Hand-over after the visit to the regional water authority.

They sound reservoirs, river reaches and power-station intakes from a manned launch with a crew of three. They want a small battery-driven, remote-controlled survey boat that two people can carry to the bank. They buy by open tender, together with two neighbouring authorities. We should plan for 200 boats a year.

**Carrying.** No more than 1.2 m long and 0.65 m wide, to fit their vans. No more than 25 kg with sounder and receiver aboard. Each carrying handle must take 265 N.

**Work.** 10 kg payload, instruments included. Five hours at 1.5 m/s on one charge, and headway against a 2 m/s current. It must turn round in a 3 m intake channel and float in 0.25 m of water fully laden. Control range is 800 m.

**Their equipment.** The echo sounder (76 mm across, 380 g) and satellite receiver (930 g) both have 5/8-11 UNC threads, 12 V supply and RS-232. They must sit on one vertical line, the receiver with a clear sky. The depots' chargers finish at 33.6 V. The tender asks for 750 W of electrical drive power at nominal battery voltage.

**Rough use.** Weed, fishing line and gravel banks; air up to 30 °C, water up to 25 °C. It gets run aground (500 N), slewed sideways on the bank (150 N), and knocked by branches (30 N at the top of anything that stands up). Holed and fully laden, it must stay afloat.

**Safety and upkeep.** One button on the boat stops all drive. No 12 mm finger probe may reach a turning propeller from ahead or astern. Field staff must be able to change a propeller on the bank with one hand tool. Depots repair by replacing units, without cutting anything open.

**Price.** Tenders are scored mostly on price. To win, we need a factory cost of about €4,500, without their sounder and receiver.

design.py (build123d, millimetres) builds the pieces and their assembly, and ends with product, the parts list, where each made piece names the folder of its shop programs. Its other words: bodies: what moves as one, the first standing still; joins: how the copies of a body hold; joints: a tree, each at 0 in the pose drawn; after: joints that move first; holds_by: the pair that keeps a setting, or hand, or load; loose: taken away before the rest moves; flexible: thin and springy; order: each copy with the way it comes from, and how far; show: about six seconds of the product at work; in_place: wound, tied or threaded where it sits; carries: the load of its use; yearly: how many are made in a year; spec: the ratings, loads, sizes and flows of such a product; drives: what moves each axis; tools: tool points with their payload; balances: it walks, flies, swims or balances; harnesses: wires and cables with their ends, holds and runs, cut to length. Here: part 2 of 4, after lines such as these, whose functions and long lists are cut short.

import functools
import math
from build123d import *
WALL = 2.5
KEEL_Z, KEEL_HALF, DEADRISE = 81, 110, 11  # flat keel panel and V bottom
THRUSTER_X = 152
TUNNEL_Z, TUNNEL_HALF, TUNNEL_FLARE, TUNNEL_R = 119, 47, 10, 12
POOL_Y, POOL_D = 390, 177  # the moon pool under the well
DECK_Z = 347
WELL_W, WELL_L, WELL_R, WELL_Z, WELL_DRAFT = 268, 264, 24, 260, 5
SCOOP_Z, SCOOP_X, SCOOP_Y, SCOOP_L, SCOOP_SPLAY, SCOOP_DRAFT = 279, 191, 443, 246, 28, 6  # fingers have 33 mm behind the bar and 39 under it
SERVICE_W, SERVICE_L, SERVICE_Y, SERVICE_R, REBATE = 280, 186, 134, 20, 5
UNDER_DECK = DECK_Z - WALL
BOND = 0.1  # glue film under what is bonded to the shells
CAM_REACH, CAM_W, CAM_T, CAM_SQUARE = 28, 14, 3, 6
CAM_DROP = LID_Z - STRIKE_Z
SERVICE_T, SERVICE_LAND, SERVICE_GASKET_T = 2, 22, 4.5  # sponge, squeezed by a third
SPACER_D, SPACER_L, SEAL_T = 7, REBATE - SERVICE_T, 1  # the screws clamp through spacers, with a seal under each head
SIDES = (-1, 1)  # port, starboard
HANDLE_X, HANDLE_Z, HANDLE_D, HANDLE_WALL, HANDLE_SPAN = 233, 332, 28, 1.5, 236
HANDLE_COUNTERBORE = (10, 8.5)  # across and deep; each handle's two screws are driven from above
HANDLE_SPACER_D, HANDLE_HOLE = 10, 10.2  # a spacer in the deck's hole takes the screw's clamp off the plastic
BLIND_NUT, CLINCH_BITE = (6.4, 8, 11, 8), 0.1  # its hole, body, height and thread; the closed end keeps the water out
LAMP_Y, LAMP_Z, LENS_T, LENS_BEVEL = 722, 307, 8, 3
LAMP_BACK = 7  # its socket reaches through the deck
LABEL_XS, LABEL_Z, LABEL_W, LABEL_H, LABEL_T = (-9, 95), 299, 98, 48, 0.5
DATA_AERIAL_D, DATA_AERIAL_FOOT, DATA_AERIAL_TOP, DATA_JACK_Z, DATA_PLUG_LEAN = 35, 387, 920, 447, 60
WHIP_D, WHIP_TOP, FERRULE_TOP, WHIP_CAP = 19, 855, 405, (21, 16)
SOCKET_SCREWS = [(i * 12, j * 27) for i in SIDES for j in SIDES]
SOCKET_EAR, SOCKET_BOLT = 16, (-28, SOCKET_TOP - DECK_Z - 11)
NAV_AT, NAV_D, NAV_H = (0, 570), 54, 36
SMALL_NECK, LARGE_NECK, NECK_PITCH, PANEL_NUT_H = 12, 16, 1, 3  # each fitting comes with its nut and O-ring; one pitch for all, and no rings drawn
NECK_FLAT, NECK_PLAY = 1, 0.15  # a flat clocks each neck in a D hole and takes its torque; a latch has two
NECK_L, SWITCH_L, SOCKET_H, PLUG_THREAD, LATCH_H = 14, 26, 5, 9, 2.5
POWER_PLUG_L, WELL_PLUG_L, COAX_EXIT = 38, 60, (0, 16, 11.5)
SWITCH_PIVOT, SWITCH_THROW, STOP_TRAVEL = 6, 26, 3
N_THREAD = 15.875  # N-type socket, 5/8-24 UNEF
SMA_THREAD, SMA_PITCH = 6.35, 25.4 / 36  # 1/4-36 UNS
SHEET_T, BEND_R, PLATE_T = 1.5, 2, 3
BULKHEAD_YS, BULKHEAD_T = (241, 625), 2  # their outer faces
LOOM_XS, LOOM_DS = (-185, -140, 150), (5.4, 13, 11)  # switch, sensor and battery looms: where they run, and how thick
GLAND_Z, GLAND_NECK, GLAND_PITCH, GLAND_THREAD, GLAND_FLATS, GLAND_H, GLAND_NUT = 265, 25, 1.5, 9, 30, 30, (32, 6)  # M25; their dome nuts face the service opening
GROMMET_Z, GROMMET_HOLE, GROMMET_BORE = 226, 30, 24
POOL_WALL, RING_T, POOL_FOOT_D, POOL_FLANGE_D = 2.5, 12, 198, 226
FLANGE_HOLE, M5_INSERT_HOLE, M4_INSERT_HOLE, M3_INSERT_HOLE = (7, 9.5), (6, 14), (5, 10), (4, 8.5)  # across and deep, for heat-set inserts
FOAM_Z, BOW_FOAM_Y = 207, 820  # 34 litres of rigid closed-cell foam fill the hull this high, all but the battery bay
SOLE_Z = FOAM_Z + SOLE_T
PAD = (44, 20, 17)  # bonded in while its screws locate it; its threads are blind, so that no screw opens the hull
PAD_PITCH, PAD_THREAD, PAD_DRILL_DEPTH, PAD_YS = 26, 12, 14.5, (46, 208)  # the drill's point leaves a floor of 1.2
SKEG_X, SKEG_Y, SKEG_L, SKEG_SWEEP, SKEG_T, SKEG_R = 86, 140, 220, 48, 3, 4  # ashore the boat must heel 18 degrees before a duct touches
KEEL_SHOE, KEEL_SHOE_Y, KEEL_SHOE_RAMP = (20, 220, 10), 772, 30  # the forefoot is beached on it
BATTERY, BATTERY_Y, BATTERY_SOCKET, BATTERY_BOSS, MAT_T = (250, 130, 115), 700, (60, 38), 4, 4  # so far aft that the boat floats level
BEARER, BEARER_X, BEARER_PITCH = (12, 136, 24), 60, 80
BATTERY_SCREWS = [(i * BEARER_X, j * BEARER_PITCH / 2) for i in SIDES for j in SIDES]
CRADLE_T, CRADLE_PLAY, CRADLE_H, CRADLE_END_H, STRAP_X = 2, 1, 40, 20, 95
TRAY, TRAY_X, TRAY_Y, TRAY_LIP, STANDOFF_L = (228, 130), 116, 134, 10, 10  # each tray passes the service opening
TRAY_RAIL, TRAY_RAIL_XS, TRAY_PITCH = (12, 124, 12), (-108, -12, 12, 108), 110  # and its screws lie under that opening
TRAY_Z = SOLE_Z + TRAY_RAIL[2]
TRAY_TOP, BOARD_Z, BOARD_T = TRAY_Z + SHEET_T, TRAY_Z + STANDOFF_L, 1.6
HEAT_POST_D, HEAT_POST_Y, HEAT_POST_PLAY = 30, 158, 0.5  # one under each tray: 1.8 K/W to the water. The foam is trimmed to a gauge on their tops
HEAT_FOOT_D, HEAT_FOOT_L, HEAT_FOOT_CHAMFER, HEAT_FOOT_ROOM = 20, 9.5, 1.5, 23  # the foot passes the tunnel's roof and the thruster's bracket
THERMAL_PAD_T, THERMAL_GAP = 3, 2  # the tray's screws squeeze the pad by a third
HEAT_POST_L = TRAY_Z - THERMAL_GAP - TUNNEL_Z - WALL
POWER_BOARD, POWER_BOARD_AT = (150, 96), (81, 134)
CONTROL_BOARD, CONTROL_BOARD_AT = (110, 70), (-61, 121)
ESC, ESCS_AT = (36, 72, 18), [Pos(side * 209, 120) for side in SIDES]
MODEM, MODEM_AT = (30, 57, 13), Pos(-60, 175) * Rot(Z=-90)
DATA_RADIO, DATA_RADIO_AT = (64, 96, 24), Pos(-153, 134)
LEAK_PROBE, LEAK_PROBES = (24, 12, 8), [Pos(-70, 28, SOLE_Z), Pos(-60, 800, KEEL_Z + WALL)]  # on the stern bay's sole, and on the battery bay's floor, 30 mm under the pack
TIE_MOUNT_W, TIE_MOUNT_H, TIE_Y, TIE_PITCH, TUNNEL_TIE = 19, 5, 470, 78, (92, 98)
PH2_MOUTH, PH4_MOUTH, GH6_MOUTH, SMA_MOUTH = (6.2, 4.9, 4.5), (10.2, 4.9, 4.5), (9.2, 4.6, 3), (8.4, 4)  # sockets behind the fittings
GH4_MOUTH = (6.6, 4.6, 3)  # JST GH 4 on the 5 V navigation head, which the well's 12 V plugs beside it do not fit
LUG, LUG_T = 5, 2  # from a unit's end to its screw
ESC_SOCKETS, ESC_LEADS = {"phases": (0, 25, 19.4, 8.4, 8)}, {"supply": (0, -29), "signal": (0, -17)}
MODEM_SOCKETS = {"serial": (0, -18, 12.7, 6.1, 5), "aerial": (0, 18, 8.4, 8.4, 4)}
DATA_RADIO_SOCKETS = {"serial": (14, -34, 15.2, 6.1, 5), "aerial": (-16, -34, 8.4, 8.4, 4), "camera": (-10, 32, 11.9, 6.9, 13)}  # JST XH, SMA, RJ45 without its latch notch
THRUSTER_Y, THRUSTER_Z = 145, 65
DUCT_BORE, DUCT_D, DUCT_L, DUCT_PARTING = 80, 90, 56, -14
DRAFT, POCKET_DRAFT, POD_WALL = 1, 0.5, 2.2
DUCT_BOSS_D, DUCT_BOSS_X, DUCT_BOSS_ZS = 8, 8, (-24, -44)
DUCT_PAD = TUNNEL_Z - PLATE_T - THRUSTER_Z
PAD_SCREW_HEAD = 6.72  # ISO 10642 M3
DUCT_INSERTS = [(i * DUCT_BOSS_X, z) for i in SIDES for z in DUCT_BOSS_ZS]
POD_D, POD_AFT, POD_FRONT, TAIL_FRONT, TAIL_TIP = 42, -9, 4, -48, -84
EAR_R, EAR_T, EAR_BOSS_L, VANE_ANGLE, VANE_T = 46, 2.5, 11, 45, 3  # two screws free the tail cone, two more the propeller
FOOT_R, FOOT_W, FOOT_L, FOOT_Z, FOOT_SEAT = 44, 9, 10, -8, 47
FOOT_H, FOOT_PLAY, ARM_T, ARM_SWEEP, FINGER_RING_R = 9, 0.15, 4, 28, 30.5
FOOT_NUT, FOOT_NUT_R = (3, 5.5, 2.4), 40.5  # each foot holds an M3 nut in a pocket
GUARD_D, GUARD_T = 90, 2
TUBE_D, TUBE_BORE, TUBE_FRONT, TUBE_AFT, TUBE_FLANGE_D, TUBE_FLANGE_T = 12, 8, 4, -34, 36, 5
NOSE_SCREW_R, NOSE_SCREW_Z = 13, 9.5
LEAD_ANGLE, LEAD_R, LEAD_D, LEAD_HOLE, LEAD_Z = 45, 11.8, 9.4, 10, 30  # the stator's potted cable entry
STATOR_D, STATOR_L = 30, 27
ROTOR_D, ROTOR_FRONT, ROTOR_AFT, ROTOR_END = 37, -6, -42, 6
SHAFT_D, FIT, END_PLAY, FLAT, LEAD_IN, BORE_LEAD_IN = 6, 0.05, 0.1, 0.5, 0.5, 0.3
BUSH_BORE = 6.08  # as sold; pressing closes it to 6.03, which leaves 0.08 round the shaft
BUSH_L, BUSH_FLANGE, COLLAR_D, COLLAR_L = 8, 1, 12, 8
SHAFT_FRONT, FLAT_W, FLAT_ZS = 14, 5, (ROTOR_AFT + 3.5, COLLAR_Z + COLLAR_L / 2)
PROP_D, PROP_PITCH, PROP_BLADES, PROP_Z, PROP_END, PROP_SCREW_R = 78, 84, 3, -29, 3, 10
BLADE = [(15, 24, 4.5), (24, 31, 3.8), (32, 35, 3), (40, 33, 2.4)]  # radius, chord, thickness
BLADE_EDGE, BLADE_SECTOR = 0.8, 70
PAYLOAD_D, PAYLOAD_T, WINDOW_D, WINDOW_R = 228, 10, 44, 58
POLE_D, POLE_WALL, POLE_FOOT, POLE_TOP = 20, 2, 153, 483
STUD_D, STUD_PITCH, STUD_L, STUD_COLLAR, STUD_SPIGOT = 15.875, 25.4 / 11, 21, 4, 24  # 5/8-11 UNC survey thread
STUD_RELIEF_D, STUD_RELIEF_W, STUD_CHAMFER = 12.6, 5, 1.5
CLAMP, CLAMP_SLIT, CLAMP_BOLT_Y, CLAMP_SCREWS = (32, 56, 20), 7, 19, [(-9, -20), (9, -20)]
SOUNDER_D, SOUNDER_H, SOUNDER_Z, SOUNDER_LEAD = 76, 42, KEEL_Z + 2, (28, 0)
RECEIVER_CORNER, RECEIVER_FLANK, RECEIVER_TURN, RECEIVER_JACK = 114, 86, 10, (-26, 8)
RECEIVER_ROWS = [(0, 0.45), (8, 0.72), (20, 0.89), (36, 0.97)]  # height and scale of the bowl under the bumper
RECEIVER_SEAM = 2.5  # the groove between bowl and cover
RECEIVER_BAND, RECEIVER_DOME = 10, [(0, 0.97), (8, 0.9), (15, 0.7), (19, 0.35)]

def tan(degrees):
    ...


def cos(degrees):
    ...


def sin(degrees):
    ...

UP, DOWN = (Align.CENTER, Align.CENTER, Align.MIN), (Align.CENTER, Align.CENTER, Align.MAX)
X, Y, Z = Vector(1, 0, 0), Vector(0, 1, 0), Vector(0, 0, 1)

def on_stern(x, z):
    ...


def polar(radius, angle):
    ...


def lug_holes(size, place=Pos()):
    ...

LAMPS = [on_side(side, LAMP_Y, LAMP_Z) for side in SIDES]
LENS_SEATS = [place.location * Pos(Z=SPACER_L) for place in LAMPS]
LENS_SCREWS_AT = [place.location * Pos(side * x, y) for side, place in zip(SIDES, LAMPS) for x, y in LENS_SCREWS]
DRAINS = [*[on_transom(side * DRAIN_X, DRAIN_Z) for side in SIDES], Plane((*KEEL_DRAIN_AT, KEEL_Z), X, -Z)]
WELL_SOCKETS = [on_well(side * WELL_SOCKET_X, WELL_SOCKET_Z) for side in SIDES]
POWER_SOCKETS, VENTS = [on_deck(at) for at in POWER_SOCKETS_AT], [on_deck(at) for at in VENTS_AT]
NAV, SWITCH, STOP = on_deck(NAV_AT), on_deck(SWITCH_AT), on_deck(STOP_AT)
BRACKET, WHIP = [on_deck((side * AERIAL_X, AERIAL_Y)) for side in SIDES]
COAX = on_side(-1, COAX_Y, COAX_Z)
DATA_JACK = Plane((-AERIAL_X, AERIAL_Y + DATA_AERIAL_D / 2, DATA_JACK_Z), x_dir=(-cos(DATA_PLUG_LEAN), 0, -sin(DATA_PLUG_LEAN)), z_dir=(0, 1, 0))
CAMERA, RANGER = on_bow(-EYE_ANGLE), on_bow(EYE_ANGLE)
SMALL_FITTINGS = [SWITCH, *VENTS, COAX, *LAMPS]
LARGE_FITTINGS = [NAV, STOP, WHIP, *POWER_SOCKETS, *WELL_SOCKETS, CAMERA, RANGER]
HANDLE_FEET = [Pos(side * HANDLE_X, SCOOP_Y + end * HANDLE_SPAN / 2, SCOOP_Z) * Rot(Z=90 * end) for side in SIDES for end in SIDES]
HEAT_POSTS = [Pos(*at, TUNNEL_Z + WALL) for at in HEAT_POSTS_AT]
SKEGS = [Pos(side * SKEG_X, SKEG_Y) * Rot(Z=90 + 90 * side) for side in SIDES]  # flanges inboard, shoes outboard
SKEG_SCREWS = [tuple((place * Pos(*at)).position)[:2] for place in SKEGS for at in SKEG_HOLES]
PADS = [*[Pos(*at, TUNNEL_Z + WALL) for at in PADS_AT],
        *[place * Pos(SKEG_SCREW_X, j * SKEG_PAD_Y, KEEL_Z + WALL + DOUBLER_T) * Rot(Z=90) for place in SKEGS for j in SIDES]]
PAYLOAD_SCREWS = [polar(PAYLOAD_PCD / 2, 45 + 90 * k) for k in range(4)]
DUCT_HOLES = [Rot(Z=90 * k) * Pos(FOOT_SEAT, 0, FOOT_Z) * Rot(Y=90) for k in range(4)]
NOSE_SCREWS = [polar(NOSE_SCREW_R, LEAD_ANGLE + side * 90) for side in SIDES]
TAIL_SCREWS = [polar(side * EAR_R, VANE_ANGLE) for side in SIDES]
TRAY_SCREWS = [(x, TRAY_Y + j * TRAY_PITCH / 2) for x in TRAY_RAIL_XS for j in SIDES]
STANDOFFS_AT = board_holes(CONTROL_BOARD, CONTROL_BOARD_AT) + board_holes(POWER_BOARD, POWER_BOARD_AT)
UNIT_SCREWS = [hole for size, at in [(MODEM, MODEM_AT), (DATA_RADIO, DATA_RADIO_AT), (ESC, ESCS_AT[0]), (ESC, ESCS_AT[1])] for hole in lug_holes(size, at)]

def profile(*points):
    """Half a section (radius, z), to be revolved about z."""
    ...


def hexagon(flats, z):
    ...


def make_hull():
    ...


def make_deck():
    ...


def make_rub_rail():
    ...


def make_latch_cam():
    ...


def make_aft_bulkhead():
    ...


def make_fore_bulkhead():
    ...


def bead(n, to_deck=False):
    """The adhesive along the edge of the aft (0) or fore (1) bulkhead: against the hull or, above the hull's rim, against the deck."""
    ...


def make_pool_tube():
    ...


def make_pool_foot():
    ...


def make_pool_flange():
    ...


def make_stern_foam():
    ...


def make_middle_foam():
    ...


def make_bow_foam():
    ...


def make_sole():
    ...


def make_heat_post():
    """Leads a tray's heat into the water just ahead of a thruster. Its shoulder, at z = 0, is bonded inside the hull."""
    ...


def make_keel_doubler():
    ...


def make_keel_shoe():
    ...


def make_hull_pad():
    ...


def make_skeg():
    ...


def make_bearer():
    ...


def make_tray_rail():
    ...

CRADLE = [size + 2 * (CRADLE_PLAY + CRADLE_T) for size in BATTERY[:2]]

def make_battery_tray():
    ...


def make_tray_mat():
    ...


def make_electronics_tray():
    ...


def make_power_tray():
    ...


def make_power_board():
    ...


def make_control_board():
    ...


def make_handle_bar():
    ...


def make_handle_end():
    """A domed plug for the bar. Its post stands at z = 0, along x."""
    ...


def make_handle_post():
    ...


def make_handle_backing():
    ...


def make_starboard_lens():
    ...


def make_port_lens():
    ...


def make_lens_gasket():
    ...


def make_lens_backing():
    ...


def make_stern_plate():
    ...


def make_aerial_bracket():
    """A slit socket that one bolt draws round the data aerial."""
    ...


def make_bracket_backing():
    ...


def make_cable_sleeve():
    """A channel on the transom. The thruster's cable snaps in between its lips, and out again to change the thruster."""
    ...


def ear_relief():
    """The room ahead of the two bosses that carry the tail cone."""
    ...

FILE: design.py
def duct_moulding():
    """A nozzle that narrows to the tail cone's vanes. Outside, its draft runs both ways from DUCT_PARTING."""
    inner, outer, relief = DUCT_BORE / 2, DUCT_D / 2, ear_relief()
    with BuildPart() as lugs:
        with BuildSketch(Plane.XY.offset(-DUCT_L)):  # two bosses for the tail cone, each on a low rib
            with PolarLocations(EAR_R, 2, VANE_ANGLE):
                Circle(DUCT_BOSS_D / 2)
                Rectangle(DUCT_BOSS_D / 2 + 0.3, DUCT_BOSS_D, align=(Align.MAX, Align.CENTER))
        extrude(amount=DUCT_L + DUCT_PARTING, taper=-DRAFT)
        add(relief, mode=Mode.SUBTRACT)
        for reach in (-DUCT_PARTING - 1, -3):  # four bosses round the arms' feet
            with BuildSketch(Plane.XY.offset(DUCT_PARTING)):
                with PolarLocations(FOOT_SEAT, 4):
                    RectangleRounded(5, FOOT_W + 6, 1.5, align=(Align.MAX, Align.CENTER))
            extrude(amount=reach, taper=DRAFT)
        with BuildSketch(Plane.XZ.offset(-DUCT_PAD)):  # four bosses and two ribs make the mounting pad
            with Locations(*DUCT_INSERTS):
                Circle(DUCT_BOSS_D / 2)
        extrude(amount=DUCT_PAD - inner - 1, taper=-DRAFT)
        with BuildSketch(Plane.XZ.offset(-DUCT_PAD)):
            with Locations(*[(side * DUCT_BOSS_X, sum(DUCT_BOSS_ZS) / 2) for side in SIDES]):
                Rectangle(2, DUCT_BOSS_ZS[0] - DUCT_BOSS_ZS[1])
        extrude(amount=DUCT_PAD - inner - 1, taper=-DRAFT)
    with BuildPart() as duct:
        with BuildSketch(Plane.XZ) as foil:
            Polygon((inner + 2, 0), (inner + 0.5, DUCT_PARTING + 3), (inner, TAIL_FRONT), (inner + 0.6, -DUCT_L), (inner + 2.4, -DUCT_L), (outer, DUCT_PARTING), (outer - 0.25, 0), align=None)
            fillet(foil.vertices().group_by(Axis.Y)[-2], 30)
            fillet(foil.vertices().group_by(Axis.Y)[-1], 1.3)
        revolve(axis=Axis.Z)
        add(lugs.part)
        with BuildSketch(Plane.XY.offset(FOOT_Z - FOOT_L / 2)):  # pockets for the feet
            with PolarLocations(FOOT_R, 4):
                Rectangle(10, FOOT_W + 0.3, align=(Align.MAX, Align.CENTER))
        extrude(amount=2 * FOOT_L, taper=-POCKET_DRAFT, mode=Mode.SUBTRACT)
        with Locations(*[Location((x, DUCT_PAD, z), (-90, 0, 0)) for x, z in DUCT_INSERTS], *[(*at, -DUCT_L) for at in TAIL_SCREWS]):
            Hole(M3_INSERT_HOLE[0] / 2, M3_INSERT_HOLE[1])
    return duct.part


def make_duct():
    moulding = duct_moulding()
    with BuildPart() as duct:
        add(moulding)
        with Locations(*DUCT_HOLES):
            Cylinder(3.2 / 2, 10, mode=Mode.SUBTRACT)
    return duct.part


def tail_body(inset):
    """The tail cone as a solid; with an inset, its hollow."""
    radius, lean = POD_D / 2 - inset, (TAIL_FRONT + DUCT_L) * tan(DRAFT if inset else -DRAFT)
    with BuildPart() as body:
        with BuildSketch(Plane.XZ):
            with Locations((0, -DUCT_L)):
                Ellipse(radius, -DUCT_L - TAIL_TIP - inset)
                Rectangle(POD_D, POD_D, align=(Align.MIN, Align.MAX), mode=Mode.INTERSECT)
            Polygon((0, -DUCT_L), (radius, -DUCT_L), (radius + lean, TAIL_FRONT), (0, TAIL_FRONT), align=None)
        revolve(axis=Axis.Z)
    return body.part


def make_tail_cone():
    """Its four vanes centre it in the duct's outlet. All draft runs both ways from the plane of that outlet."""
    outside, room, root = tail_body(0), tail_body(POD_WALL), POD_D / 2 - POD_WALL / 2
    with BuildPart() as tail:
        for reach in (TAIL_FRONT + DUCT_L, -EAR_T):
            with BuildSketch(Plane.XY.offset(-DUCT_L)):
                with PolarLocations(root, 4, VANE_ANGLE):
                    Rectangle(DUCT_BORE / 2 + 0.25 - root, VANE_T, align=(Align.MIN, Align.CENTER))
            extrude(amount=reach, taper=3)
        with BuildSketch(Plane.XZ):  # a ring between the vanes keeps fingers out of the outlet
            with Locations((FINGER_RING_R, -DUCT_L)):
                Trapezoid(2.4, 6, 86, align=(Align.CENTER, Align.MIN))
        revolve(axis=Axis.Z)
        with BuildSketch(Plane.XY.offset(-DUCT_L)):  # ears
            with PolarLocations(EAR_R - DUCT_BOSS_D / 2, 2, VANE_ANGLE):
                SlotCenterToCenter(DUCT_BOSS_D, DUCT_BOSS_D)
        extrude(amount=-EAR_T, taper=DRAFT)
        add(outside)
        add(room, mode=Mode.SUBTRACT)
        with Locations(*[(*at, -DUCT_L) for at in TAIL_SCREWS], (0, 0, TAIL_TIP)):  # the tip is open, to drain
            Hole(3.4 / 2)
    return tail.part


def base_moulding():
    """All draft runs both ways from the cup's rim."""
    root, foot, height = POD_D / 2 - 1.5, FOOT_R - FOOT_PLAY, POD_FRONT - POD_AFT
    with BuildPart() as arm:
        with BuildSketch(Plane((root, 0, POD_AFT), Y, X)):  # swept leading edge
            Trapezoid(ARM_T, height, 85, align=(Align.CENTER, Align.MIN))
        extrude(amount=foot - FOOT_H + 1 - root)
        split(bisect_by=Plane((root, 0, POD_FRONT), z_dir=(-sin(ARM_SWEEP), 0, -cos(ARM_SWEEP))))
        with BuildSketch(Plane((POD_D / 2 + 1, 0, POD_AFT), -Y, X)):  # trailing edge
            Trapezoid(ARM_T, 3, 70, align=(Align.CENTER, Align.MIN))
        extrude(amount=foot - FOOT_H - POD_D / 2)
        for side in SIDES:
            reach = FOOT_L / 2 + side * (FOOT_Z - POD_AFT)
            lean = reach * tan(DRAFT)
            with Locations(Location((foot - FOOT_H / 2, 0, POD_AFT), (side * 90, 0, 0))):
                Wedge(FOOT_H, reach, FOOT_W, lean, lean, FOOT_H - lean, FOOT_W - lean, align=(Align.CENTER, Align.MIN, Align.CENTER))
        chamfer(arm.edges().group_by(Axis.Z)[0], LEAD_IN)
        with BuildSketch(Plane((FOOT_NUT_R, 0, FOOT_Z - FOOT_NUT[1] / 2 / cos(30)))):
            Rectangle(FOOT_NUT[2] + 0.1, FOOT_NUT[1] + 0.1, align=(Align.MAX, Align.CENTER))
        extrude(amount=FOOT_L, taper=-POCKET_DRAFT, mode=Mode.SUBTRACT)
    with BuildPart() as base:
        with BuildSketch(Plane.XY.offset(POD_AFT)):
            Circle(POD_D / 2)
        extrude(amount=height, taper=DRAFT)
        with PolarLocations(0, 4):
            add(arm.part)
        with BuildSketch():  # the rotor's rim runs in here, as a labyrinth
            Circle(ROTOR_D / 2 + 0.6)
        extrude(amount=POD_AFT, taper=-DRAFT, mode=Mode.SUBTRACT)
        Hole(TUBE_D / 2 + 0.1)
        with Locations(*NOSE_SCREWS):
            Hole(3.4 / 2)
        extrude(lead_way(0), POD_FRONT, taper=-DRAFT, mode=Mode.SUBTRACT)
    return base.part


def make_motor_base():
    moulding = base_moulding()
    with BuildPart() as base:
        add(moulding)
        with Locations(*DUCT_HOLES):
            Hole(3.2 / 2, FOOT_SEAT - FOOT_R + FOOT_H - 1)
    return base.part


def lead_way(z):
    """The slot that the stator's cable entry passes, and that keys the stator against turning."""
    with BuildSketch(Plane.XY.offset(z)) as slot:
        with Locations(polar(LEAD_R / 2, LEAD_ANGLE)):
            SlotCenterToCenter(LEAD_R, LEAD_HOLE, rotation=LEAD_ANGLE)
    return slot.sketch


def make_weed_guard():
    with BuildPart() as guard:
        with BuildSketch():
            Circle(GUARD_D / 2)
            for radius, mode in ((GUARD_D / 2 - 2.5, Mode.SUBTRACT), (33, Mode.ADD), (31, Mode.SUBTRACT)):
                Circle(radius, mode=mode)
            with PolarLocations(0, 8):
                Rectangle(GUARD_D / 2 - 1, 2, align=(Align.MIN, Align.CENTER))
            Circle(POD_D / 2)
            Circle(COLLAR_D / 2 + 2, mode=Mode.SUBTRACT)
            with Locations(*NOSE_SCREWS):
                Circle(3.4 / 2, mode=Mode.SUBTRACT)
        extrude(amount=GUARD_T)
        extrude(lead_way(0), GUARD_T, mode=Mode.SUBTRACT)
    return guard.part


NOSE_BACK, NOSE_SHOULDER = POD_FRONT + GUARD_T, LEAD_Z + 6


def nose_body(inset):
    radius = POD_D / 2 - inset - (NOSE_SHOULDER - NOSE_BACK) * tan(DRAFT)
    with BuildPart() as body:
        with BuildSketch(Plane.XZ):
            with BuildLine():
                Polyline((0, NOSE_SHOULDER + radius), (0, NOSE_BACK), (POD_D / 2 - inset, NOSE_BACK), (radius, NOSE_SHOULDER))
                CenterArc((0, NOSE_SHOULDER), radius, 0, 90)
            make_face()
        revolve(axis=Axis.Z)
        with BuildSketch(Plane.XY.offset(NOSE_BACK if inset else NOSE_SCREW_Z)):  # two flutes lead down to the screws
            with PolarLocations(NOSE_SCREW_R + 6, 2, LEAD_ANGLE + 90):
                SlotCenterToCenter(12, 6.4 + 2 * inset)
        extrude(amount=NOSE_SHOULDER + POD_D / 2, taper=-DRAFT, mode=Mode.SUBTRACT)
    return body.part


def nose_notch():
    """Open to the rim, so that the cone slides on over the stator's cable."""
    with BuildPart() as notch:
        with BuildSketch(Plane((0, 0, NOSE_BACK), (*polar(1, LEAD_ANGLE + 90), 0), (*polar(1, LEAD_ANGLE), 0))) as gate:
            Trapezoid(LEAD_HOLE + 1, LEAD_Z + LEAD_HOLE / 2 - NOSE_BACK, 90 - DRAFT, align=(Align.CENTER, Align.MIN))
            fillet(gate.vertices().group_by(Axis.Y)[-1], LEAD_D / 2)
        extrude(amount=POD_D)
    return notch.part


def make_nose_cone():
    outside, room, notch = nose_body(0), nose_body(POD_WALL), nose_notch()
    with BuildPart() as nose:
        add(outside)
        add([room, notch], mode=Mode.SUBTRACT)
        with Locations(*NOSE_SCREWS):
            Hole(3.4 / 2)
    return nose.part


def make_bearing_tube():
    with BuildPart() as tube:
        with Locations((0, 0, TUBE_AFT)):
            Cylinder((TUBE_D - FIT) / 2, TUBE_FRONT - TUBE_AFT, align=UP)
        chamfer(tube.edges().filter_by(GeomType.CIRCLE), LEAD_IN)
        Cylinder(TUBE_FLANGE_D / 2, TUBE_FLANGE_T, align=DOWN)
        with Locations(Pos(Z=TUBE_FRONT), Pos(Z=TUBE_AFT) * Rot(X=180)):
            CounterSinkHole(TUBE_BORE / 2, TUBE_BORE / 2 + BORE_LEAD_IN, counter_sink_angle=90)  # H7 for the bushes
        with Locations(*NOSE_SCREWS):
            Hole(3 / 2)
        with BuildSketch():  # a notch for the stator's cable entry
            SlotCenterPoint(polar(TUBE_FLANGE_D / 2, LEAD_ANGLE), polar(LEAD_R, LEAD_ANGLE), LEAD_HOLE)
        extrude(amount=-TUBE_FLANGE_T, mode=Mode.SUBTRACT)
    return tube.part


def make_propeller_shaft():
    with BuildPart() as shaft:
        with Locations((0, 0, ROTOR_AFT)):
            Cylinder((SHAFT_D - FIT) / 2, SHAFT_FRONT - ROTOR_AFT, align=UP)
        chamfer(shaft.edges().filter_by(GeomType.CIRCLE), LEAD_IN)
        with Locations(*[(SHAFT_D / 2 - FLAT, 0, z) for z in FLAT_ZS]):  # flats for the set screws
            Box(SHAFT_D, SHAFT_D, FLAT_W, align=(Align.MIN, Align.CENTER, Align.CENTER), mode=Mode.SUBTRACT)
    return shaft.part


HUB_FRONT, HUB_AFT = POD_AFT - 1, ROTOR_AFT - PROP_END


def ahead_of_blade(front_r, aft_r):
    """The sector of a cone about the hub that lies ahead of one blade's middle surface."""
    with BuildPart() as sector:
        for radius, _, _ in BLADE:
            with BuildSketch(Plane.YZ.offset(radius)):
                Polygon((-radius, PROP_Z - PROP_PITCH / math.tau), (radius, PROP_Z + PROP_PITCH / math.tau), (radius, 0), (-radius, 0), align=None)
        loft()
        revolve(Rot(Z=-BLADE_SECTOR / 2) * profile((0, HUB_AFT), (aft_r, HUB_AFT), (front_r, HUB_FRONT), (0, HUB_FRONT)), Axis.Z, BLADE_SECTOR, mode=Mode.INTERSECT)
    return sector.part


def propeller_core():
    """The fore side of the right propeller's parting: its cup, and all that lies ahead of rim and blades."""
    prong = ahead_of_blade(PROP_D / 2 + 0.8, PROP_D / 2 + 0.3)
    with BuildPart() as core:
        with Locations((0, 0, HUB_FRONT)):
            Box(3 * PROP_D, 3 * PROP_D, PROP_D, align=UP)
            Cylinder(ROTOR_D / 2 + 1, HUB_FRONT - ROTOR_AFT + PROP_END / 2, rotation=(0, 0, 60), align=DOWN)
        with PolarLocations(0, PROP_BLADES):
            add(prong)
    return core.part


def make_right_propeller():
    lean = (HUB_FRONT - HUB_AFT) * tan(DRAFT)
    land = ahead_of_blade(POD_D / 2 + 0.1, POD_D / 2 + 0.1 + lean)  # here the hub's draft runs the other way
    with BuildPart() as blade:
        for radius, chord, thickness in BLADE:
            with BuildSketch(Plane((radius, 0, PROP_Z), x_dir=(0, math.tau * radius, PROP_PITCH), z_dir=(1, 0, 0))):
                with BuildLine():
                    for way in SIDES:
                        ThreePointArc((way * chord / 2, way * BLADE_EDGE / 2), (0, way * thickness / 2), (-way * chord / 2, way * BLADE_EDGE / 2))
                        Line((way * chord / 2, -BLADE_EDGE / 2), (way * chord / 2, BLADE_EDGE / 2))
                make_face()
        loft()
        Cylinder(PROP_D / 2, 2 * DUCT_L, rotation=(0, 0, 180), mode=Mode.INTERSECT)
    with BuildPart() as propeller:
        with Locations((0, 0, HUB_AFT)):
            Cone(POD_D / 2 - lean, POD_D / 2, HUB_FRONT - HUB_AFT, rotation=(0, 0, 60), align=UP)
        with PolarLocations(0, PROP_BLADES):
            add(land)
            add(blade.part)
        with BuildSketch(Plane.XY.offset(ROTOR_AFT)):  # the rotor centres it at the floor of the cup
            Circle(ROTOR_D / 2 + FIT)
        extrude(amount=HUB_FRONT - ROTOR_AFT, taper=-DRAFT, mode=Mode.SUBTRACT)
        with GridLocations(0, 2 * PROP_SCREW_R, 1, 2):
            Hole(3.4 / 2)
    return propeller.part


def make_left_propeller():
    other = make_right_propeller()
    with BuildPart() as propeller:
        mirror(other, about=Plane.YZ)
    return propeller.part


def make_thruster_bracket():
    """It lies as in the boat, with x = 0 over the shaft."""
    with BuildPart() as bracket:
        with BuildSketch():
            with Locations((0, sum(PAD_YS) / 2)):
                RectangleRounded(PAD[0], PAD_YS[1] - PAD_YS[0] + PAD[1], 9)
            with Locations(*[(i * PAD_PITCH / 2, y) for i in SIDES for y in PAD_YS]):
                Circle(5.5 / 2, mode=Mode.SUBTRACT)
            with Locations((0, THRUSTER_Y + FOOT_Z)):  # a driver's way to the duct's top screw
                Circle(7 / 2, mode=Mode.SUBTRACT)
            with Locations((0, HEAT_POST_Y)):
                Circle(HEAT_FOOT_ROOM / 2, mode=Mode.SUBTRACT)
        extrude(amount=PLATE_T)
        with Locations(*[(x, THRUSTER_Y + z, PLATE_T) for x, z in DUCT_INSERTS]):
            CounterSinkHole(3.4 / 2, PAD_SCREW_HEAD / 2, counter_sink_angle=90)
    return bracket.part


# ---- Payload mount

def make_payload_plate():
    with BuildPart() as plate:
        Cylinder(PAYLOAD_D / 2, PAYLOAD_T, align=UP)
        Hole(POLE_D / 2 + 0.2)
        with PolarLocations(WINDOW_R, 4):  # finger holds and cable ways
            Hole(WINDOW_D / 2)
        with Locations(*PAYLOAD_SCREWS):
            Hole(6.6 / 2)
        with Locations(*CLAMP_SCREWS):
            Hole(5 / 2)
    return plate.part


def make_pole_clamp():
    with BuildPart() as clamp:
        with BuildSketch():
            RectangleRounded(*CLAMP[:2], 3)
            Circle(POLE_D / 2 + 0.05, mode=Mode.SUBTRACT)
            Rectangle(CLAMP_SLIT, CLAMP[1], align=(Align.CENTER, Align.MIN), mode=Mode.SUBTRACT)
        extrude(amount=CLAMP[2])
        with Locations(*CLAMP_SCREWS, Location((0, CLAMP_BOLT_Y, CLAMP[2] / 2), (0, 90, 0))):
            Hole(5.5 / 2)
    return clamp.part


def make_pole():
    with BuildPart() as pole:
        Cylinder(POLE_D / 2, POLE_TOP - POLE_FOOT, align=UP)
        Hole(POLE_D / 2 - POLE_WALL)
    return pole.part


SPIGOT_D = POLE_D - 2 * POLE_WALL - 2 * BOND


def make_pole_stud():
    with BuildPart() as stud:
        Cylinder(SPIGOT_D / 2, STUD_SPIGOT, align=DOWN)
        Cylinder(POLE_D / 2, STUD_COLLAR, align=UP)
        with Locations((0, 0, STUD_COLLAR + STUD_L)):
            Cylinder(STUD_RELIEF_D / 2, STUD_L, align=DOWN)
            Cylinder(STUD_D / 2, STUD_L - STUD_RELIEF_W, align=DOWN)
        chamfer(stud.edges().sort_by(Axis.Z)[-1], STUD_CHAMFER)
        chamfer(stud.edges().sort_by(Axis.Z)[0], LEAD_IN)
    return stud.part


def make_stator():
    with BuildPart() as stator:
        with Locations((0, 0, -TUBE_FLANGE_T)):
            Cylinder(STATOR_D / 2, STATOR_L, align=DOWN)
            fillet(stator.edges().sort_by(Axis.Z)[0], 2)
            with PolarLocations(STATOR_D / 2, 9, 25):  # slot openings
                Box(2, 1.5, STATOR_L, align=DOWN, mode=Mode.SUBTRACT)
            Hole(TUBE_D / 2)
            with Locations(polar(LEAD_R, LEAD_ANGLE)):
                Cylinder(LEAD_D / 2, TUBE_FLANGE_T + LEAD_Z + 6, align=UP)
    return stator.part


def make_rotor():
    floor = ROTOR_AFT + ROTOR_END
    with BuildPart() as rotor:
        with Locations((0, 0, ROTOR_FRONT)):
            Cylinder(ROTOR_D / 2, ROTOR_FRONT - ROTOR_AFT, align=DOWN)
            Hole(STATOR_D / 2 + 0.5, ROTOR_FRONT - floor)
            with PolarLocations(STATOR_D / 2 + 1, 12, 15):  # gaps between the twelve magnets
                Box(2, 1.5, ROTOR_FRONT - floor, align=DOWN, mode=Mode.SUBTRACT)
        with Locations((0, 0, floor)):  # thrust face
            Cylinder(COLLAR_D / 2, TUBE_AFT - BUSH_FLANGE - END_PLAY - floor, align=UP)
        Hole(SHAFT_D / 2)
        with GridLocations(0, 2 * PROP_SCREW_R, 1, 2):
            Hole(3 / 2)
        with Locations(Location((0, 0, FLAT_ZS[0]), (0, 90, 0))):
            Cylinder(3 / 2, ROTOR_D, align=UP, mode=Mode.SUBTRACT)
    return rotor.part


def make_bush():
    with BuildPart() as bush:
        Cylinder((TUBE_BORE + FIT) / 2, BUSH_L - BUSH_FLANGE, align=DOWN)
        Cylinder(TUBE_D / 2 - 0.1, BUSH_FLANGE, align=UP)
        Hole(BUSH_BORE / 2)
    return bush.part


def make_shaft_collar():
    with BuildPart() as collar:
        Cylinder(COLLAR_D / 2, COLLAR_L, align=UP)
        Hole(SHAFT_D / 2)
        with Locations(Location((0, 0, COLLAR_L / 2), (0, 90, 0))):
            Cylinder(4 / 2, COLLAR_D, align=UP, mode=Mode.SUBTRACT)
    return collar.part


def make_battery():
    with BuildPart() as pack:
        Box(*BATTERY, align=UP)
        fillet(pack.edges(), BEND_R + CRADLE_T)
        with BuildSketch(Plane.XZ):  # carrying loop
            with Locations((0, BATTERY[2])):
                RectangleRounded(120, 56, 14)
                RectangleRounded(108, 44, 8, mode=Mode.SUBTRACT)
        extrude(amount=10, both=True)
        with Locations((*BATTERY_SOCKET, BATTERY[2] + BATTERY_BOSS)):  # XT90, with shrouded contacts
            Box(27, 16, BATTERY_BOSS, align=DOWN)
            Box(21.4, 10.4, 10, align=DOWN, mode=Mode.SUBTRACT)
            with GridLocations(10.9, 0, 2, 1):
                Cylinder(3.8, 10, align=DOWN)
                Hole(4.5 / 2, 9)
    return pack.part


def make_battery_strap():
    half = [(CRADLE[1] / 2, 0), (CRADLE[1] / 2, CRADLE_H + 1), (BATTERY[1] / 2, CRADLE_T + MAT_T + BATTERY[2])]
    with BuildPart() as strap:
        with BuildSketch(Plane.YZ) as loop:
            Polygon(*half, *[(-y, z) for y, z in reversed(half)], align=None)
            inside = fillet(loop.vertices(), BEND_R + CRADLE_T)
            offset(amount=1.5)
            add(inside, mode=Mode.SUBTRACT)
        extrude(amount=12.5, both=True)
    return strap.part


def boxed_unit(size, sockets, fins=0):
    """A cased unit with a lug at each end; sockets in its top are (x, y, width, length, depth)."""
    with BuildPart() as unit:
        Box(*size, align=UP)
        fillet(unit.edges().filter_by(Axis.Z), 3)
        with BuildSketch():
            SlotCenterToCenter(size[1] + 2 * LUG, 12, rotation=90)
        extrude(amount=LUG_T)
        with Locations(*lug_holes(size)):
            Hole(3.4 / 2)
        if fins:
            with Locations((0, 0, size[2])), GridLocations(5, 0, fins, 1):
                Box(2.5, size[1] / 3, 6, mode=Mode.SUBTRACT)
        for x, y, *mouth in sockets.values():
            with Locations((x, y, size[2])):
                Box(*mouth, align=DOWN, mode=Mode.SUBTRACT)
    return unit.part


def fitting(neck, depth, *head, mouth=(), flats=0):
    """A through-deck fitting: its threaded neck below z = 0, the outline (radius, z) of its head, and the socket in the neck's end."""
    with BuildPart() as part:
        revolve(profile((0, -depth), (neck / 2 - LEAD_IN, -depth), (neck / 2, LEAD_IN - depth), (neck / 2, 0), *head, (0, head[-1][1])), Axis.Z)
        if flats:
            with PolarLocations(neck / 2 - NECK_FLAT, flats):
                Box(neck, neck, depth, align=(Align.MIN, Align.CENTER, Align.MAX), mode=Mode.SUBTRACT)
        with Locations((0, 0, -depth)):
            if len(mouth) == 3:
                Box(*mouth, align=UP, mode=Mode.SUBTRACT)
            elif mouth:
                Cylinder(mouth[0] / 2, mouth[1], align=UP, mode=Mode.SUBTRACT)
    return part.part


def make_power_socket():
    return fitting(LARGE_NECK, NECK_L, (11, 0), (11, 3), (10, SOCKET_H), (6, SOCKET_H), (6, SOCKET_H - PLUG_THREAD), flats=1)


def make_well_socket():
    return fitting(LARGE_NECK, NECK_L, (10, 0), (10, 3), (9, SOCKET_H), (6, SOCKET_H), (6, SOCKET_H - PLUG_THREAD), mouth=PH4_MOUTH, flats=1)


def make_power_plug():
    return fitting(12, PLUG_THREAD - 1, (9, 0), (9, 12), (8, 12), (8, 14), (9, 14), (9, 28), (6, POWER_PLUG_L))


def make_well_plug():
    return fitting(12, PLUG_THREAD - 1, (8, 0), (8, 12), (7, 12), (7, 14), (9.5, 15), (9.5, 42), (7, 44), (7, 52), (4.5, WELL_PLUG_L))


def make_whip_socket():
    return fitting(LARGE_NECK, NECK_L, (11, 0), (11, SOCKET_H), (N_THREAD / 2, SOCKET_H), (N_THREAD / 2, SOCKET_H + 10), mouth=SMA_MOUTH, flats=1)


def make_coax_socket():
    return fitting(SMALL_NECK, NECK_L, (9, 0), (9, 2), (8, 3), (SMA_THREAD / 2, 3), (SMA_THREAD / 2, 8), mouth=SMA_MOUTH, flats=1)


def make_coax_plug():
    """An angled plug in a boot: it stands on a jack along z, and its cable leaves along y."""
    with BuildPart() as plug:
        with Locations((0, 0, 3)):
            Cylinder(6, 14, align=UP)
            fillet(plug.edges().sort_by(Axis.Z)[-1], 2)
            Cylinder(SMA_THREAD / 2, 5, align=UP, mode=Mode.SUBTRACT)
        with Locations(Location(COAX_EXIT, (90, 0, 0))):
            Cylinder(3.2, COAX_EXIT[1], align=UP)
    return plug.part


def make_vent():
    return fitting(SMALL_NECK, 10, (8, 0), (8, 3), (6.5, 3), (6.5, 5), (7.5, 5), (7.5, 9), (5, 11))


def make_drain_plug():
    body = fitting(SMALL_NECK, 10, (9, 0), (9, 2), (7, 3))
    with BuildPart() as plug:
        add(body)
        Box(12, 3, 7, align=UP)
    return plug.part


def make_switch_body():
    return fitting(SMALL_NECK, SWITCH_L, (8, 0), (8, 3), (6, 3), (6, 8), (4, 8), (4, SWITCH_PIVOT - 4), flats=1)


def make_switch_lever():
    with BuildPart() as lever:
        Sphere(3.95)
        Cone(2, 3, 16, align=UP)
        fillet(lever.edges().sort_by(Axis.Z)[-1], 2)
    return lever.part


def make_stop_body():
    return fitting(LARGE_NECK, SWITCH_L, (11, 0), (11, 4), (5, 4), (5, -8), flats=1)


def make_stop_knob():
    return fitting(9.9, 12, (12, 0), (12, 3), (9, 5), (4, 6))


def make_latch_body():
    body = fitting(LARGE_NECK, CAM_DROP - 0.1, (14, 0), (14, 1), (12, LATCH_H), flats=2)
    with BuildPart() as latch:
        add(body)
        Hole(5)
    return latch.part


def make_latch_knob():
    spindle = fitting(9.9, CAM_DROP + LATCH_H, (10, 0), (10, 1.5))
    with BuildPart() as knob:
        add(spindle)
        with BuildSketch():
            SlotOverall(19, 4)
        extrude(amount=7)
        with Locations((0, 0, -CAM_DROP - LATCH_H)):
            Box(CAM_SQUARE, CAM_SQUARE, CAM_T - 0.2, align=DOWN)
            Hole(4 / 2, 8)
    return knob.part


def make_nav_base():
    return fitting(LARGE_NECK, NECK_L, (NAV_D / 2, 0), (NAV_D / 2, NAV_H), mouth=GH4_MOUTH, flats=1)


def make_nav_dome():
    with BuildPart() as dome:
        Cylinder(NAV_D / 2 + 3, 14, align=UP)
        fillet(dome.edges().sort_by(Axis.Z)[-1], 10)
    return dome.part


def bow_eye(window, mouth):
    """A half ball on the bow's slope, with a window that looks level ahead."""
    neck = fitting(LARGE_NECK, NECK_L, (17, 0), (17, 2), mouth=mouth, flats=1)
    with BuildPart() as eye:
        Sphere(16, arc_size1=0, align=UP)
        with Locations(Rot(X=90 - math.degrees(math.acos(CAMERA.z_dir.Z))) * Pos(Z=13.5)):
            Cylinder(window / 2, 5, align=UP, mode=Mode.SUBTRACT)
        add(neck)
    return eye.part


def make_lamp():
    back = fitting(SMALL_NECK, LAMP_BACK, (8, 0), (8, 1), mouth=PH2_MOUTH)
    with BuildPart() as lamp:
        add(back)
        Box(38, 20, 3, align=UP)
        with GridLocations(12, 0, 3, 1):
            Cylinder(2.5, 4.5, align=UP)
    return lamp.part


def make_data_aerial():
    length = DATA_AERIAL_TOP - DATA_AERIAL_FOOT
    with BuildPart() as aerial:
        Cylinder(DATA_AERIAL_D / 2, length, align=UP)
        with Locations((0, 0, length)):
            Cylinder(DATA_AERIAL_D / 2 + 2, 14, align=DOWN)
        fillet(aerial.edges().sort_by(Axis.Z)[-1], 3)
        with Locations(Location((0, 0, DATA_JACK_Z - DATA_AERIAL_FOOT), (-90, 0, 0))):
            Cylinder(6, DATA_AERIAL_D / 2 + 3, align=UP)
            Cylinder(SMA_THREAD / 2, DATA_AERIAL_D / 2 + 8, align=UP)
    return aerial.part


def make_whip_ferrule():
    with BuildPart() as ferrule:
        Cylinder(WHIP_D / 2 + 1, FERRULE_TOP - DECK_Z - SOCKET_H, align=UP)
        chamfer(ferrule.edges().filter_by(GeomType.CIRCLE), 0.8)
        Hole(N_THREAD / 2, 11)
    return ferrule.part


def make_whip():
    with BuildPart() as whip:
        Cylinder(WHIP_D / 2, WHIP_TOP - FERRULE_TOP, align=UP)
        with Locations((0, 0, WHIP_TOP - FERRULE_TOP)):
            Cylinder(WHIP_CAP[0] / 2, WHIP_CAP[1], align=DOWN)
        fillet(whip.edges().sort_by(Axis.Z)[-1], 2)
    return whip.part


def make_sounder():
    top = POLE_FOOT - STUD_COLLAR - SOUNDER_Z
    with BuildPart() as sounder:
        Cylinder(SOUNDER_D / 2, SOUNDER_H, align=UP)
        fillet(sounder.edges().filter_by(GeomType.CIRCLE), 4)
        Cylinder(14, top, align=UP)
        with Locations((0, 0, top)):
            Hole(STUD_D / 2, STUD_L + 4)
    return sounder.part


def receiver_plan(z, size):
    """Three bowed flanks with rounded corners."""
    with BuildSketch(Plane.XY.offset(z)) as outline:
        with BuildLine():
            for angle in range(90 + RECEIVER_TURN, 450, 120):
                ThreePointArc(polar(size * RECEIVER_CORNER, angle), polar(size * RECEIVER_FLANK, angle + 60), polar(size * RECEIVER_CORNER, angle + 120))
        make_face()
        fillet(outline.vertices(), size * 26)
    return outline.sketch


def make_survey_receiver():
    band = RECEIVER_ROWS[-1][0]
    with BuildPart() as receiver:
        loft([receiver_plan(z, size) for z, size in RECEIVER_ROWS])
        extrude(receiver_plan(band, 0.94), RECEIVER_SEAM)
        extrude(receiver_plan(band + RECEIVER_SEAM, 1), RECEIVER_BAND - RECEIVER_SEAM)
        loft([receiver_plan(band + RECEIVER_BAND + z, size) for z, size in RECEIVER_DOME])
        Hole(STUD_D / 2, STUD_L + 4)
        with Locations(RECEIVER_JACK):
            Hole(4, 7)
    return receiver.part


def make_grommet():
    with BuildPart() as grommet:
        with Locations((0, 0, 1.1), (0, 0, -BULKHEAD_T - 1.1)):
            Cylinder(GROMMET_HOLE / 2 + 3, 2.2)
        fillet(grommet.edges().filter_by(GeomType.CIRCLE), 0.8)
        Cylinder(GROMMET_HOLE / 2, BULKHEAD_T, align=DOWN)
        Hole(GROMMET_BORE / 2)
    return grommet.part


def gland(bundle):
    """Body, seal and dome nut in one. The seal has a hole for each lead; they are drawn as one bore that the bundle fills."""
    radius = GLAND_FLATS / 2
    body = fitting(GLAND_NECK, GLAND_THREAD, (radius - 2, 0), (radius - 2, 19), (radius - 1, 19), (radius - 1, 24), (radius - 5, GLAND_H))
    with BuildPart() as part:
        add(body)
        extrude(hexagon(GLAND_FLATS, 0), 7)
        extrude(hexagon(GLAND_FLATS, 8), 11)
        Hole(bundle / 2)
    return part.part


def make_leak_probe():
    with BuildPart() as probe:
        Box(*LEAK_PROBE, align=UP)
        fillet(probe.edges().filter_by(Axis.Z), 3)
        Box(6, LEAK_PROBE[1], 2, align=UP, mode=Mode.SUBTRACT)  # water in this gap bridges its electrodes
    return probe.part


def make_thermal_pad():
    with BuildPart() as pad:
        Cylinder(HEAT_POST_D / 2, THERMAL_PAD_T, align=UP)
    return pad.part


def make_tie_mount():
    with BuildPart() as mount:
        with BuildSketch():
            RectangleRounded(TIE_MOUNT_W, TIE_MOUNT_W, 2)
        extrude(amount=1.8)
        Box(9, 7, TIE_MOUNT_H, align=UP)
        with Locations((0, 0, 1.8)):
            Box(5, 7, 1.8, align=UP, mode=Mode.SUBTRACT)
    return mount.part


# ---- Fasteners, all A4 stainless or brass

def screw(d, length, head, height, key, crown):
    with BuildPart() as part:
        Cylinder(head / 2, height, align=UP)
        fillet(part.edges().sort_by(Axis.Z)[-1], crown)
        Cylinder(d / 2, length, align=DOWN)
        chamfer(part.edges().sort_by(Axis.Z)[0], 0.12 * d)
        extrude(hexagon(key, height), -0.55 * height, mode=Mode.SUBTRACT)
    return part.part


def button_screw(d, length):
    return screw(d, length, 1.9 * d, 0.55 * d, {3: 2, 4: 2.5, 5: 3}[d], 0.48 * d)


def cap_screw(d, length):
    return screw(d, length, 1.5 * d + 1, d, {3: 2.5, 4: 3, 5: 4}[d], 0.1 * d)


def make_pad_screw():
    with BuildPart() as part:
        revolve(profile((0, -8), (1.5, -8), (1.5, -1.86), (PAD_SCREW_HEAD / 2, 0), (0, 0)), Axis.Z)
        extrude(hexagon(2, 0), -1.3, mode=Mode.SUBTRACT)
    return part.part


def set_screw(d, length):
    with BuildPart() as part:
        Cylinder(d / 2, length, align=DOWN)
        chamfer(part.edges().sort_by(Axis.Z)[0], 0.12 * d)
        extrude(hexagon(d / 2, 0), -d / 2, mode=Mode.SUBTRACT)
    return part.part


def make_thumb_screw():
    body = fitting(6, 20, (6, 0), (6, 10), (12, 10), (12, 14.4), (11.4, 15))
    with BuildPart() as part:
        add(body)
        with Locations((0, 0, 12.5)), PolarLocations(12, 24):
            Box(1, 1, 6, rotation=(0, 0, 45), mode=Mode.SUBTRACT)
    return part.part


def nut(d, flats, height):
    with BuildPart() as part:
        extrude(hexagon(flats, 0), height)
        Hole(d / 2)
    return part.part


def lock_nut(d, flats, height, overall):
    plain = nut(d, flats, height)
    with BuildPart() as part:
        add(plain)
        Cylinder(0.45 * flats, overall, align=UP)
        Hole(d / 2)
    return part.part


def ferrule(bore, outside, length):
    """An insert, a spacer or a washer, hanging from z = 0."""
    with BuildPart() as part:
        Cylinder(outside / 2, length, align=DOWN)
        Hole(bore / 2)
    return part.part


def make_standoff():
    with BuildPart() as part:
        Cylinder(4.2 / 2, STANDOFF_L, align=UP)
        Hole(3 / 2)
    return part.part


def clinch_nut(d, shank, body, height):
    with BuildPart() as part:
        Cylinder(body / 2, height, align=UP)
        Cylinder(shank / 2, 0.9, align=DOWN)
        Hole(d / 2)
    return part.part


def make_blind_nut():
    hole, body, height, depth = BLIND_NUT
    with BuildPart() as part:
        Cylinder(body / 2, height, align=UP)
        Cylinder((hole + CLINCH_BITE) / 2, 0.9, align=DOWN)  # its serrated ring and undercut
        Hole(5 / 2, depth)
    return part.part


# ---- Assembly

FLIP = Rot(X=180)
THRUSTERS = [Plane((side * THRUSTER_X, THRUSTER_Y, THRUSTER_Z), x_dir=(-1, 0, 0), z_dir=(0, 1, 0)).location for side in SIDES]
MOTORS = [THRUSTERS[0] * Rot(Z=90), THRUSTERS[1]]  # both cables leave inboard
DUCT_SCREWS = [place * hole for place in THRUSTERS for hole in DUCT_HOLES]
CRADLE_AT, POOL = Pos(0, BATTERY_Y, KEEL_Z + WALL + BEARER[2]), Pos(0, POOL_Y)
GLANDS = [Plane((x, BULKHEAD_YS[0], GLAND_Z), X, -Y) for x in LOOM_XS]
CLAMP_Z = WELL_Z + PAYLOAD_T
CLAMP_BOLT = POOL * Pos(0, CLAMP_BOLT_Y, CLAMP_Z + CLAMP[2] / 2)
BRACKET_BOLT = BRACKET.location * Pos(SOCKET_BOLT[0], 0, SOCKET_BOLT[1])
NUT_FRAME_Z = UNDER_DECK - REBATE - SHEET_T
BATTERY_AT = CRADLE_AT * Pos(Z=CRADLE_T + MAT_T)
TUNNEL_TIE_X = THRUSTER_X - TUNNEL_HALF - (TUNNEL_Z - TUNNEL_TIE[1]) * tan(TUNNEL_FLARE)
TIE_MOUNTS = {  # what each is bonded to, and its plane, whose x runs along the cable
    **{f"{loom}{n}": ("Middle foam-1", Plane((x, TIE_Y + (n - 2) * TIE_PITCH, FOAM_Z), Y, Z)) for loom, x in zip(("switch", "sensor", "battery"), LOOM_XS) for n in (1, 2, 3)},
    "sensor4": ("Bow foam-1", Plane((-135, 836, FOAM_Z), X + Y, Z)),
    "sensor5": ("Bow foam-1", Plane((-60, 860, FOAM_Z), X, Z)),
    "bilge": ("Bow foam-1", Plane((-148, BOW_FOAM_Y, 165), Z, -Y)),
    **{name: ("Sole-1", Plane((x, 50, SOLE_Z), X, Z)) for name, x in {"supply1": 10, "supply2": -125, "signal": 140}.items()},
    **{name: ("Aft bulkhead-1", Plane((x, BULKHEAD_YS[0], z), X, -Y)) for name, (x, z) in {"cross1": (-20, 268), "cross2": (-105, 305), "feeder": (50, 305)}.items()},
    "lamp0": ("Fore bulkhead-1", Plane((LOOM_XS[0], BULKHEAD_YS[1], 275), Z, Y)),
    **{f"lamp{n}": ("Fore bulkhead-1", Plane((x, BULKHEAD_YS[1], 329), X, Y)) for n, x in enumerate((-145, 0, 145), 1)},
    **{f"tunnel{n}": ("Hull-1", Plane((side * TUNNEL_TIE_X, *TUNNEL_TIE), Y, (side, 0, -tan(TUNNEL_FLARE)))) for n, side in enumerate(SIDES, 1)}}


def behind(place):
    """Where a fitting's nut bears, inside the shell."""
    more = PLATE_T if place in (WHIP, VENTS[1], *POWER_SOCKETS) else 0.25 if place in (CAMERA, RANGER) else 0  # a backing plate; the hollow of the bow
    return place.location * Pos(Z=-WALL - more) * FLIP


if __name__ == "__main__":
    pad, tray_rail, bearer, tail = make_hull_pad(), make_tray_rail(), make_bearer(), make_tail_cone()
    strap, grommet, tie_mount, heat_post = make_battery_strap(), make_grommet(), make_tie_mount(), make_heat_post()
    bar, handle_end, handle_backing, stern_plate, sleeve = make_handle_bar(), make_handle_end(), make_handle_backing(), make_stern_plate(), make_cable_sleeve()
    duct, base, guard, nose, tube, shaft = make_duct(), make_motor_base(), make_weed_guard(), make_nose_cone(), make_bearing_tube(), make_propeller_shaft()
    stator, rotor, bush, collar, thruster_bracket = make_stator(), make_rotor(), make_bush(), make_shaft_collar(), make_thruster_bracket()
    latch_body, latch_knob, latch_cam, stud, thumb_screw = make_latch_body(), make_latch_knob(), make_latch_cam(), make_pole_stud(), make_thumb_screw()
    controller, small_nut, large_nut = boxed_unit(ESC, ESC_SOCKETS, 6), nut(SMALL_NECK, 15, PANEL_NUT_H), nut(LARGE_NECK, 19, PANEL_NUT_H)
    m3x6, m3x8, m4x8, m4x12, m5x12, m5x16 = [button_screw(*size) for size in ((3, 6), (3, 8), (4, 8), (4, 12), (5, 12), (5, 16))]
    m3_clinch, m4_clinch, m5_insert, seal = clinch_nut(3, 4.2, 6.3, 1.5), clinch_nut(4, 5.4, 7.9, 2), ferrule(5, 6, 8), ferrule(4.5, 7, SEAL_T)
    assembly = Compound(children=[
        Location() * make_hull(),  # Hull-1
        Location() * make_deck(),  # Deck-1
        Location() * make_rub_rail(),  # Rub rail-1
        Plane.XZ.offset(-BULKHEAD_YS[0]).location * make_aft_bulkhead(),  # Aft bulkhead-1
        Plane.XZ.offset(-BULKHEAD_YS[1]).location * make_fore_bulkhead(),  # Fore bulkhead-1
        Location() * bead(0),  # Aft bead-1
        Location() * bead(1),  # Fore bead-1
        Location() * bead(0, to_deck=True),  # Aft deck bead-1
        Location() * bead(1, to_deck=True),  # Fore deck bead-1
        GLANDS[0].location * gland(LOOM_DS[0]),  # Switch gland-1
        GLANDS[1].location * gland(LOOM_DS[1]),  # Sensor gland-1
        GLANDS[2].location * gland(LOOM_DS[2]),  # Supply gland-1
        *[place.offset(-BULKHEAD_T).location * FLIP * nut(GLAND_NECK, *GLAND_NUT) for place in GLANDS],  # Gland nut
        *[Pos(x, BULKHEAD_YS[1], GROMMET_Z) * Rot(X=-90) * grommet for x in LOOM_XS],  # Grommet
        POOL * Pos(Z=KEEL_Z) * make_pool_tube(),  # Pool tube-1
        POOL * Pos(Z=KEEL_Z + WALL) * make_pool_foot(),  # Pool foot-1
        POOL * Pos(Z=WELL_Z - WALL - RING_T) * make_pool_flange(),  # Pool flange-1
        *[POOL * Pos(*at, WELL_Z - WALL) * ferrule(6, 7, 8) for at in PAYLOAD_SCREWS],  # Flange insert
        Pos(Z=KEEL_Z + WALL) * make_keel_doubler(),  # Keel doubler-1
        *[place * pad for place in PADS],  # Hull pad
        *[place * heat_post for place in HEAT_POSTS],  # Heat post
        *[place * Pos(Z=HEAT_POST_L) * make_thermal_pad() for place in HEAT_POSTS],  # Thermal pad
        Location() * make_stern_foam(),  # Stern foam-1
        Location() * make_middle_foam(),  # Middle foam-1
        Location() * make_bow_foam(),  # Bow foam-1
        Pos(Z=FOAM_Z) * make_sole(),  # Sole-1
        Pos(0, KEEL_SHOE_Y, KEEL_Z) * FLIP * make_keel_shoe(),  # Keel shoe-1
        *[place * make_skeg() for place in SKEGS],  # Skeg
        *[Pos(*at, KEEL_Z - SKEG_T) * FLIP * m5x16 for at in SKEG_SCREWS],  # Skeg screw
        *[place.location * make_drain_plug() for place in DRAINS],  # Drain plug
        *[behind(place) * small_nut for place in DRAINS],  # Drain nut

        *[Pos(side * BEARER_X, BATTERY_Y, KEEL_Z + WALL) * bearer for side in SIDES],  # Bearer
        *[CRADLE_AT * Pos(*at) * m5_insert for at in BATTERY_SCREWS],  # Bearer insert
        CRADLE_AT * make_battery_tray(),  # Battery tray-1
        *[CRADLE_AT * Pos(*at, CRADLE_T) * m5x12 for at in BATTERY_SCREWS],  # Bearer screw
        CRADLE_AT * Pos(Z=CRADLE_T) * make_tray_mat(),  # Tray mat-1
        BATTERY_AT * make_battery(),  # Battery-1
        *[CRADLE_AT * Pos(X=side * STRAP_X) * strap for side in SIDES],  # Strap

        *[Pos(x, TRAY_Y, SOLE_Z) * tray_rail for x in TRAY_RAIL_XS],  # Tray rail
        *[Pos(*at, TRAY_Z) * ferrule(4, 5, 8) for at in TRAY_SCREWS],  # Rail insert
        *[place * make_leak_probe() for place in LEAK_PROBES],  # Leak probe
        Pos(Z=TRAY_Z) * make_electronics_tray(),  # Electronics tray-1
        Pos(Z=TRAY_Z) * make_power_tray(),  # Power tray-1
        *[Pos(*at, TRAY_TOP) * m4x8 for at in TRAY_SCREWS],  # Tray screw
        *[Pos(*at, TRAY_Z) * make_standoff() for at in STANDOFFS_AT],  # Standoff
        *[Pos(*at, TRAY_Z) * FLIP * m3_clinch for at in UNIT_SCREWS],  # Tray nut
        Pos(*POWER_BOARD_AT, BOARD_Z) * make_power_board(),  # Power board-1
        Pos(*CONTROL_BOARD_AT, BOARD_Z) * make_control_board(),  # Control board-1
        *[Pos(*at, BOARD_Z + BOARD_T) * m3x6 for at in STANDOFFS_AT],  # Board screw
        *[place * Pos(Z=TRAY_TOP) * controller for place in ESCS_AT],  # Motor controller
        MODEM_AT * Pos(Z=TRAY_TOP) * boxed_unit(MODEM, MODEM_SOCKETS, 5),  # Control radio-1
        DATA_RADIO_AT * Pos(Z=TRAY_TOP) * boxed_unit(DATA_RADIO, DATA_RADIO_SOCKETS, 11),  # Data radio-1
        *[Pos(*at, TRAY_TOP + LUG_T) * m3x8 for at in UNIT_SCREWS],  # Unit screw
        *[place.location * tie_mount for _, place in TIE_MOUNTS.values()],  # Tie mount

        *[Pos(side * HANDLE_X, SCOOP_Y, HANDLE_Z) * Rot(X=90) * bar for side in SIDES],  # Handle bar
        *[place * Pos(Z=HANDLE_Z - SCOOP_Z) * Rot(Y=90) * handle_end for place in HANDLE_FEET],  # Handle end
        *[place * make_handle_post() for place in HANDLE_FEET],  # Handle post
        *[Pos(side * HANDLE_X, SCOOP_Y, SCOOP_Z - WALL - PLATE_T) * Rot(Z=90 * side) * handle_backing for side in SIDES],  # Handle backing
        *[place * Pos(Z=-WALL - PLATE_T) * FLIP * make_blind_nut() for place in HANDLE_FEET],  # Handle nut
        *[place * ferrule(5.3, HANDLE_SPACER_D, WALL) for place in HANDLE_FEET],  # Handle spacer
        *[place * Pos(Z=HANDLE_Z + HANDLE_D / 2 - HANDLE_COUNTERBORE[1] - SCOOP_Z) * cap_screw(5, 70) for place in HANDLE_FEET],  # Handle screw
        LENS_SEATS[0] * make_port_lens(),  # Port lens-1
        LENS_SEATS[1] * make_starboard_lens(),  # Starboard lens-1
        LAMPS[0].location * make_lamp(),  # Port lamp-1
        LAMPS[1].location * make_lamp(),  # Starboard lamp-1
        *[place.location * Pos(Z=SERVICE_GASKET_T / 2) * Rot(Y=90 - 90 * side) * make_lens_gasket() for side, place in zip(SIDES, LAMPS)],  # Lens gasket
        *[place.location * Pos(Z=-WALL - SHEET_T / 2) * Rot(Y=90 - 90 * side) * make_lens_backing() for side, place in zip(SIDES, LAMPS)],  # Lens backing
        *[place * Pos(Z=-WALL - SHEET_T) * FLIP * m4_clinch for place in LENS_SCREWS_AT],  # Lens nut
        *[place * Pos(Z=SPACER_L) * ferrule(4.3, SPACER_D, SPACER_L) for place in LENS_SCREWS_AT],  # Lens spacer
        *[place * Pos(Z=SPACER_L + LENS_T + SEAL_T) * seal for place in LENS_SCREWS_AT],  # Lens seal
        *[place * Pos(Z=SPACER_L + LENS_T + SEAL_T) * button_screw(4, 20) for place in LENS_SCREWS_AT],  # Lens screw
        on_stern(LABEL_XS[0], LABEL_Z).location * stern_plate,  # Black stern plate-1
        on_stern(LABEL_XS[1], LABEL_Z).location * stern_plate,  # Purple stern plate-1
        NAV.location * make_nav_base(),  # Navigation head-1
        NAV.location * Pos(Z=NAV_H) * make_nav_dome(),  # Navigation dome-1
        SWITCH.location * make_switch_body(),  # Main switch-1
        SWITCH.location * Pos(Z=SWITCH_PIVOT) * Rot(X=-SWITCH_THROW / 2) * make_switch_lever(),  # Switch lever-1
        STOP.location * make_stop_body(),  # Stop switch-1
        STOP.location * Pos(Z=4 + STOP_TRAVEL) * make_stop_knob(),  # Stop knob-1
        *[place.location * make_vent() for place in VENTS],  # Vent
        *[place.location * make_power_socket() for place in POWER_SOCKETS],  # Thruster socket
        *[place.location * Pos(Z=SOCKET_H) * make_power_plug() for place in POWER_SOCKETS],  # Thruster plug
        *[place.location * make_well_socket() for place in WELL_SOCKETS],  # Well socket
        *[place.location * Pos(Z=SOCKET_H) * make_well_plug() for place in WELL_SOCKETS],  # Well plug
        CAMERA.location * bow_eye(12, GH6_MOUTH),  # Camera-1
        RANGER.location * bow_eye(15, PH4_MOUTH),  # Obstacle sensor-1
        COAX.location * make_coax_socket(),  # Coax socket-1

        *[place.location * make_coax_plug() for place in (COAX, DATA_JACK)],  # Coax plug
        *[behind(place) * small_nut for place in SMALL_FITTINGS],  # Small panel nut
        *[behind(place) * large_nut for place in LARGE_FITTINGS],  # Large panel nut

        BRACKET.location * make_aerial_bracket(),  # Aerial bracket-1
        Pos(Z=UNDER_DECK - PLATE_T) * make_bracket_backing(),  # Bracket backing-1
        *[BRACKET.location * Pos(*at, -WALL - PLATE_T) * FLIP * m4_clinch for at in SOCKET_SCREWS],  # Backing nut
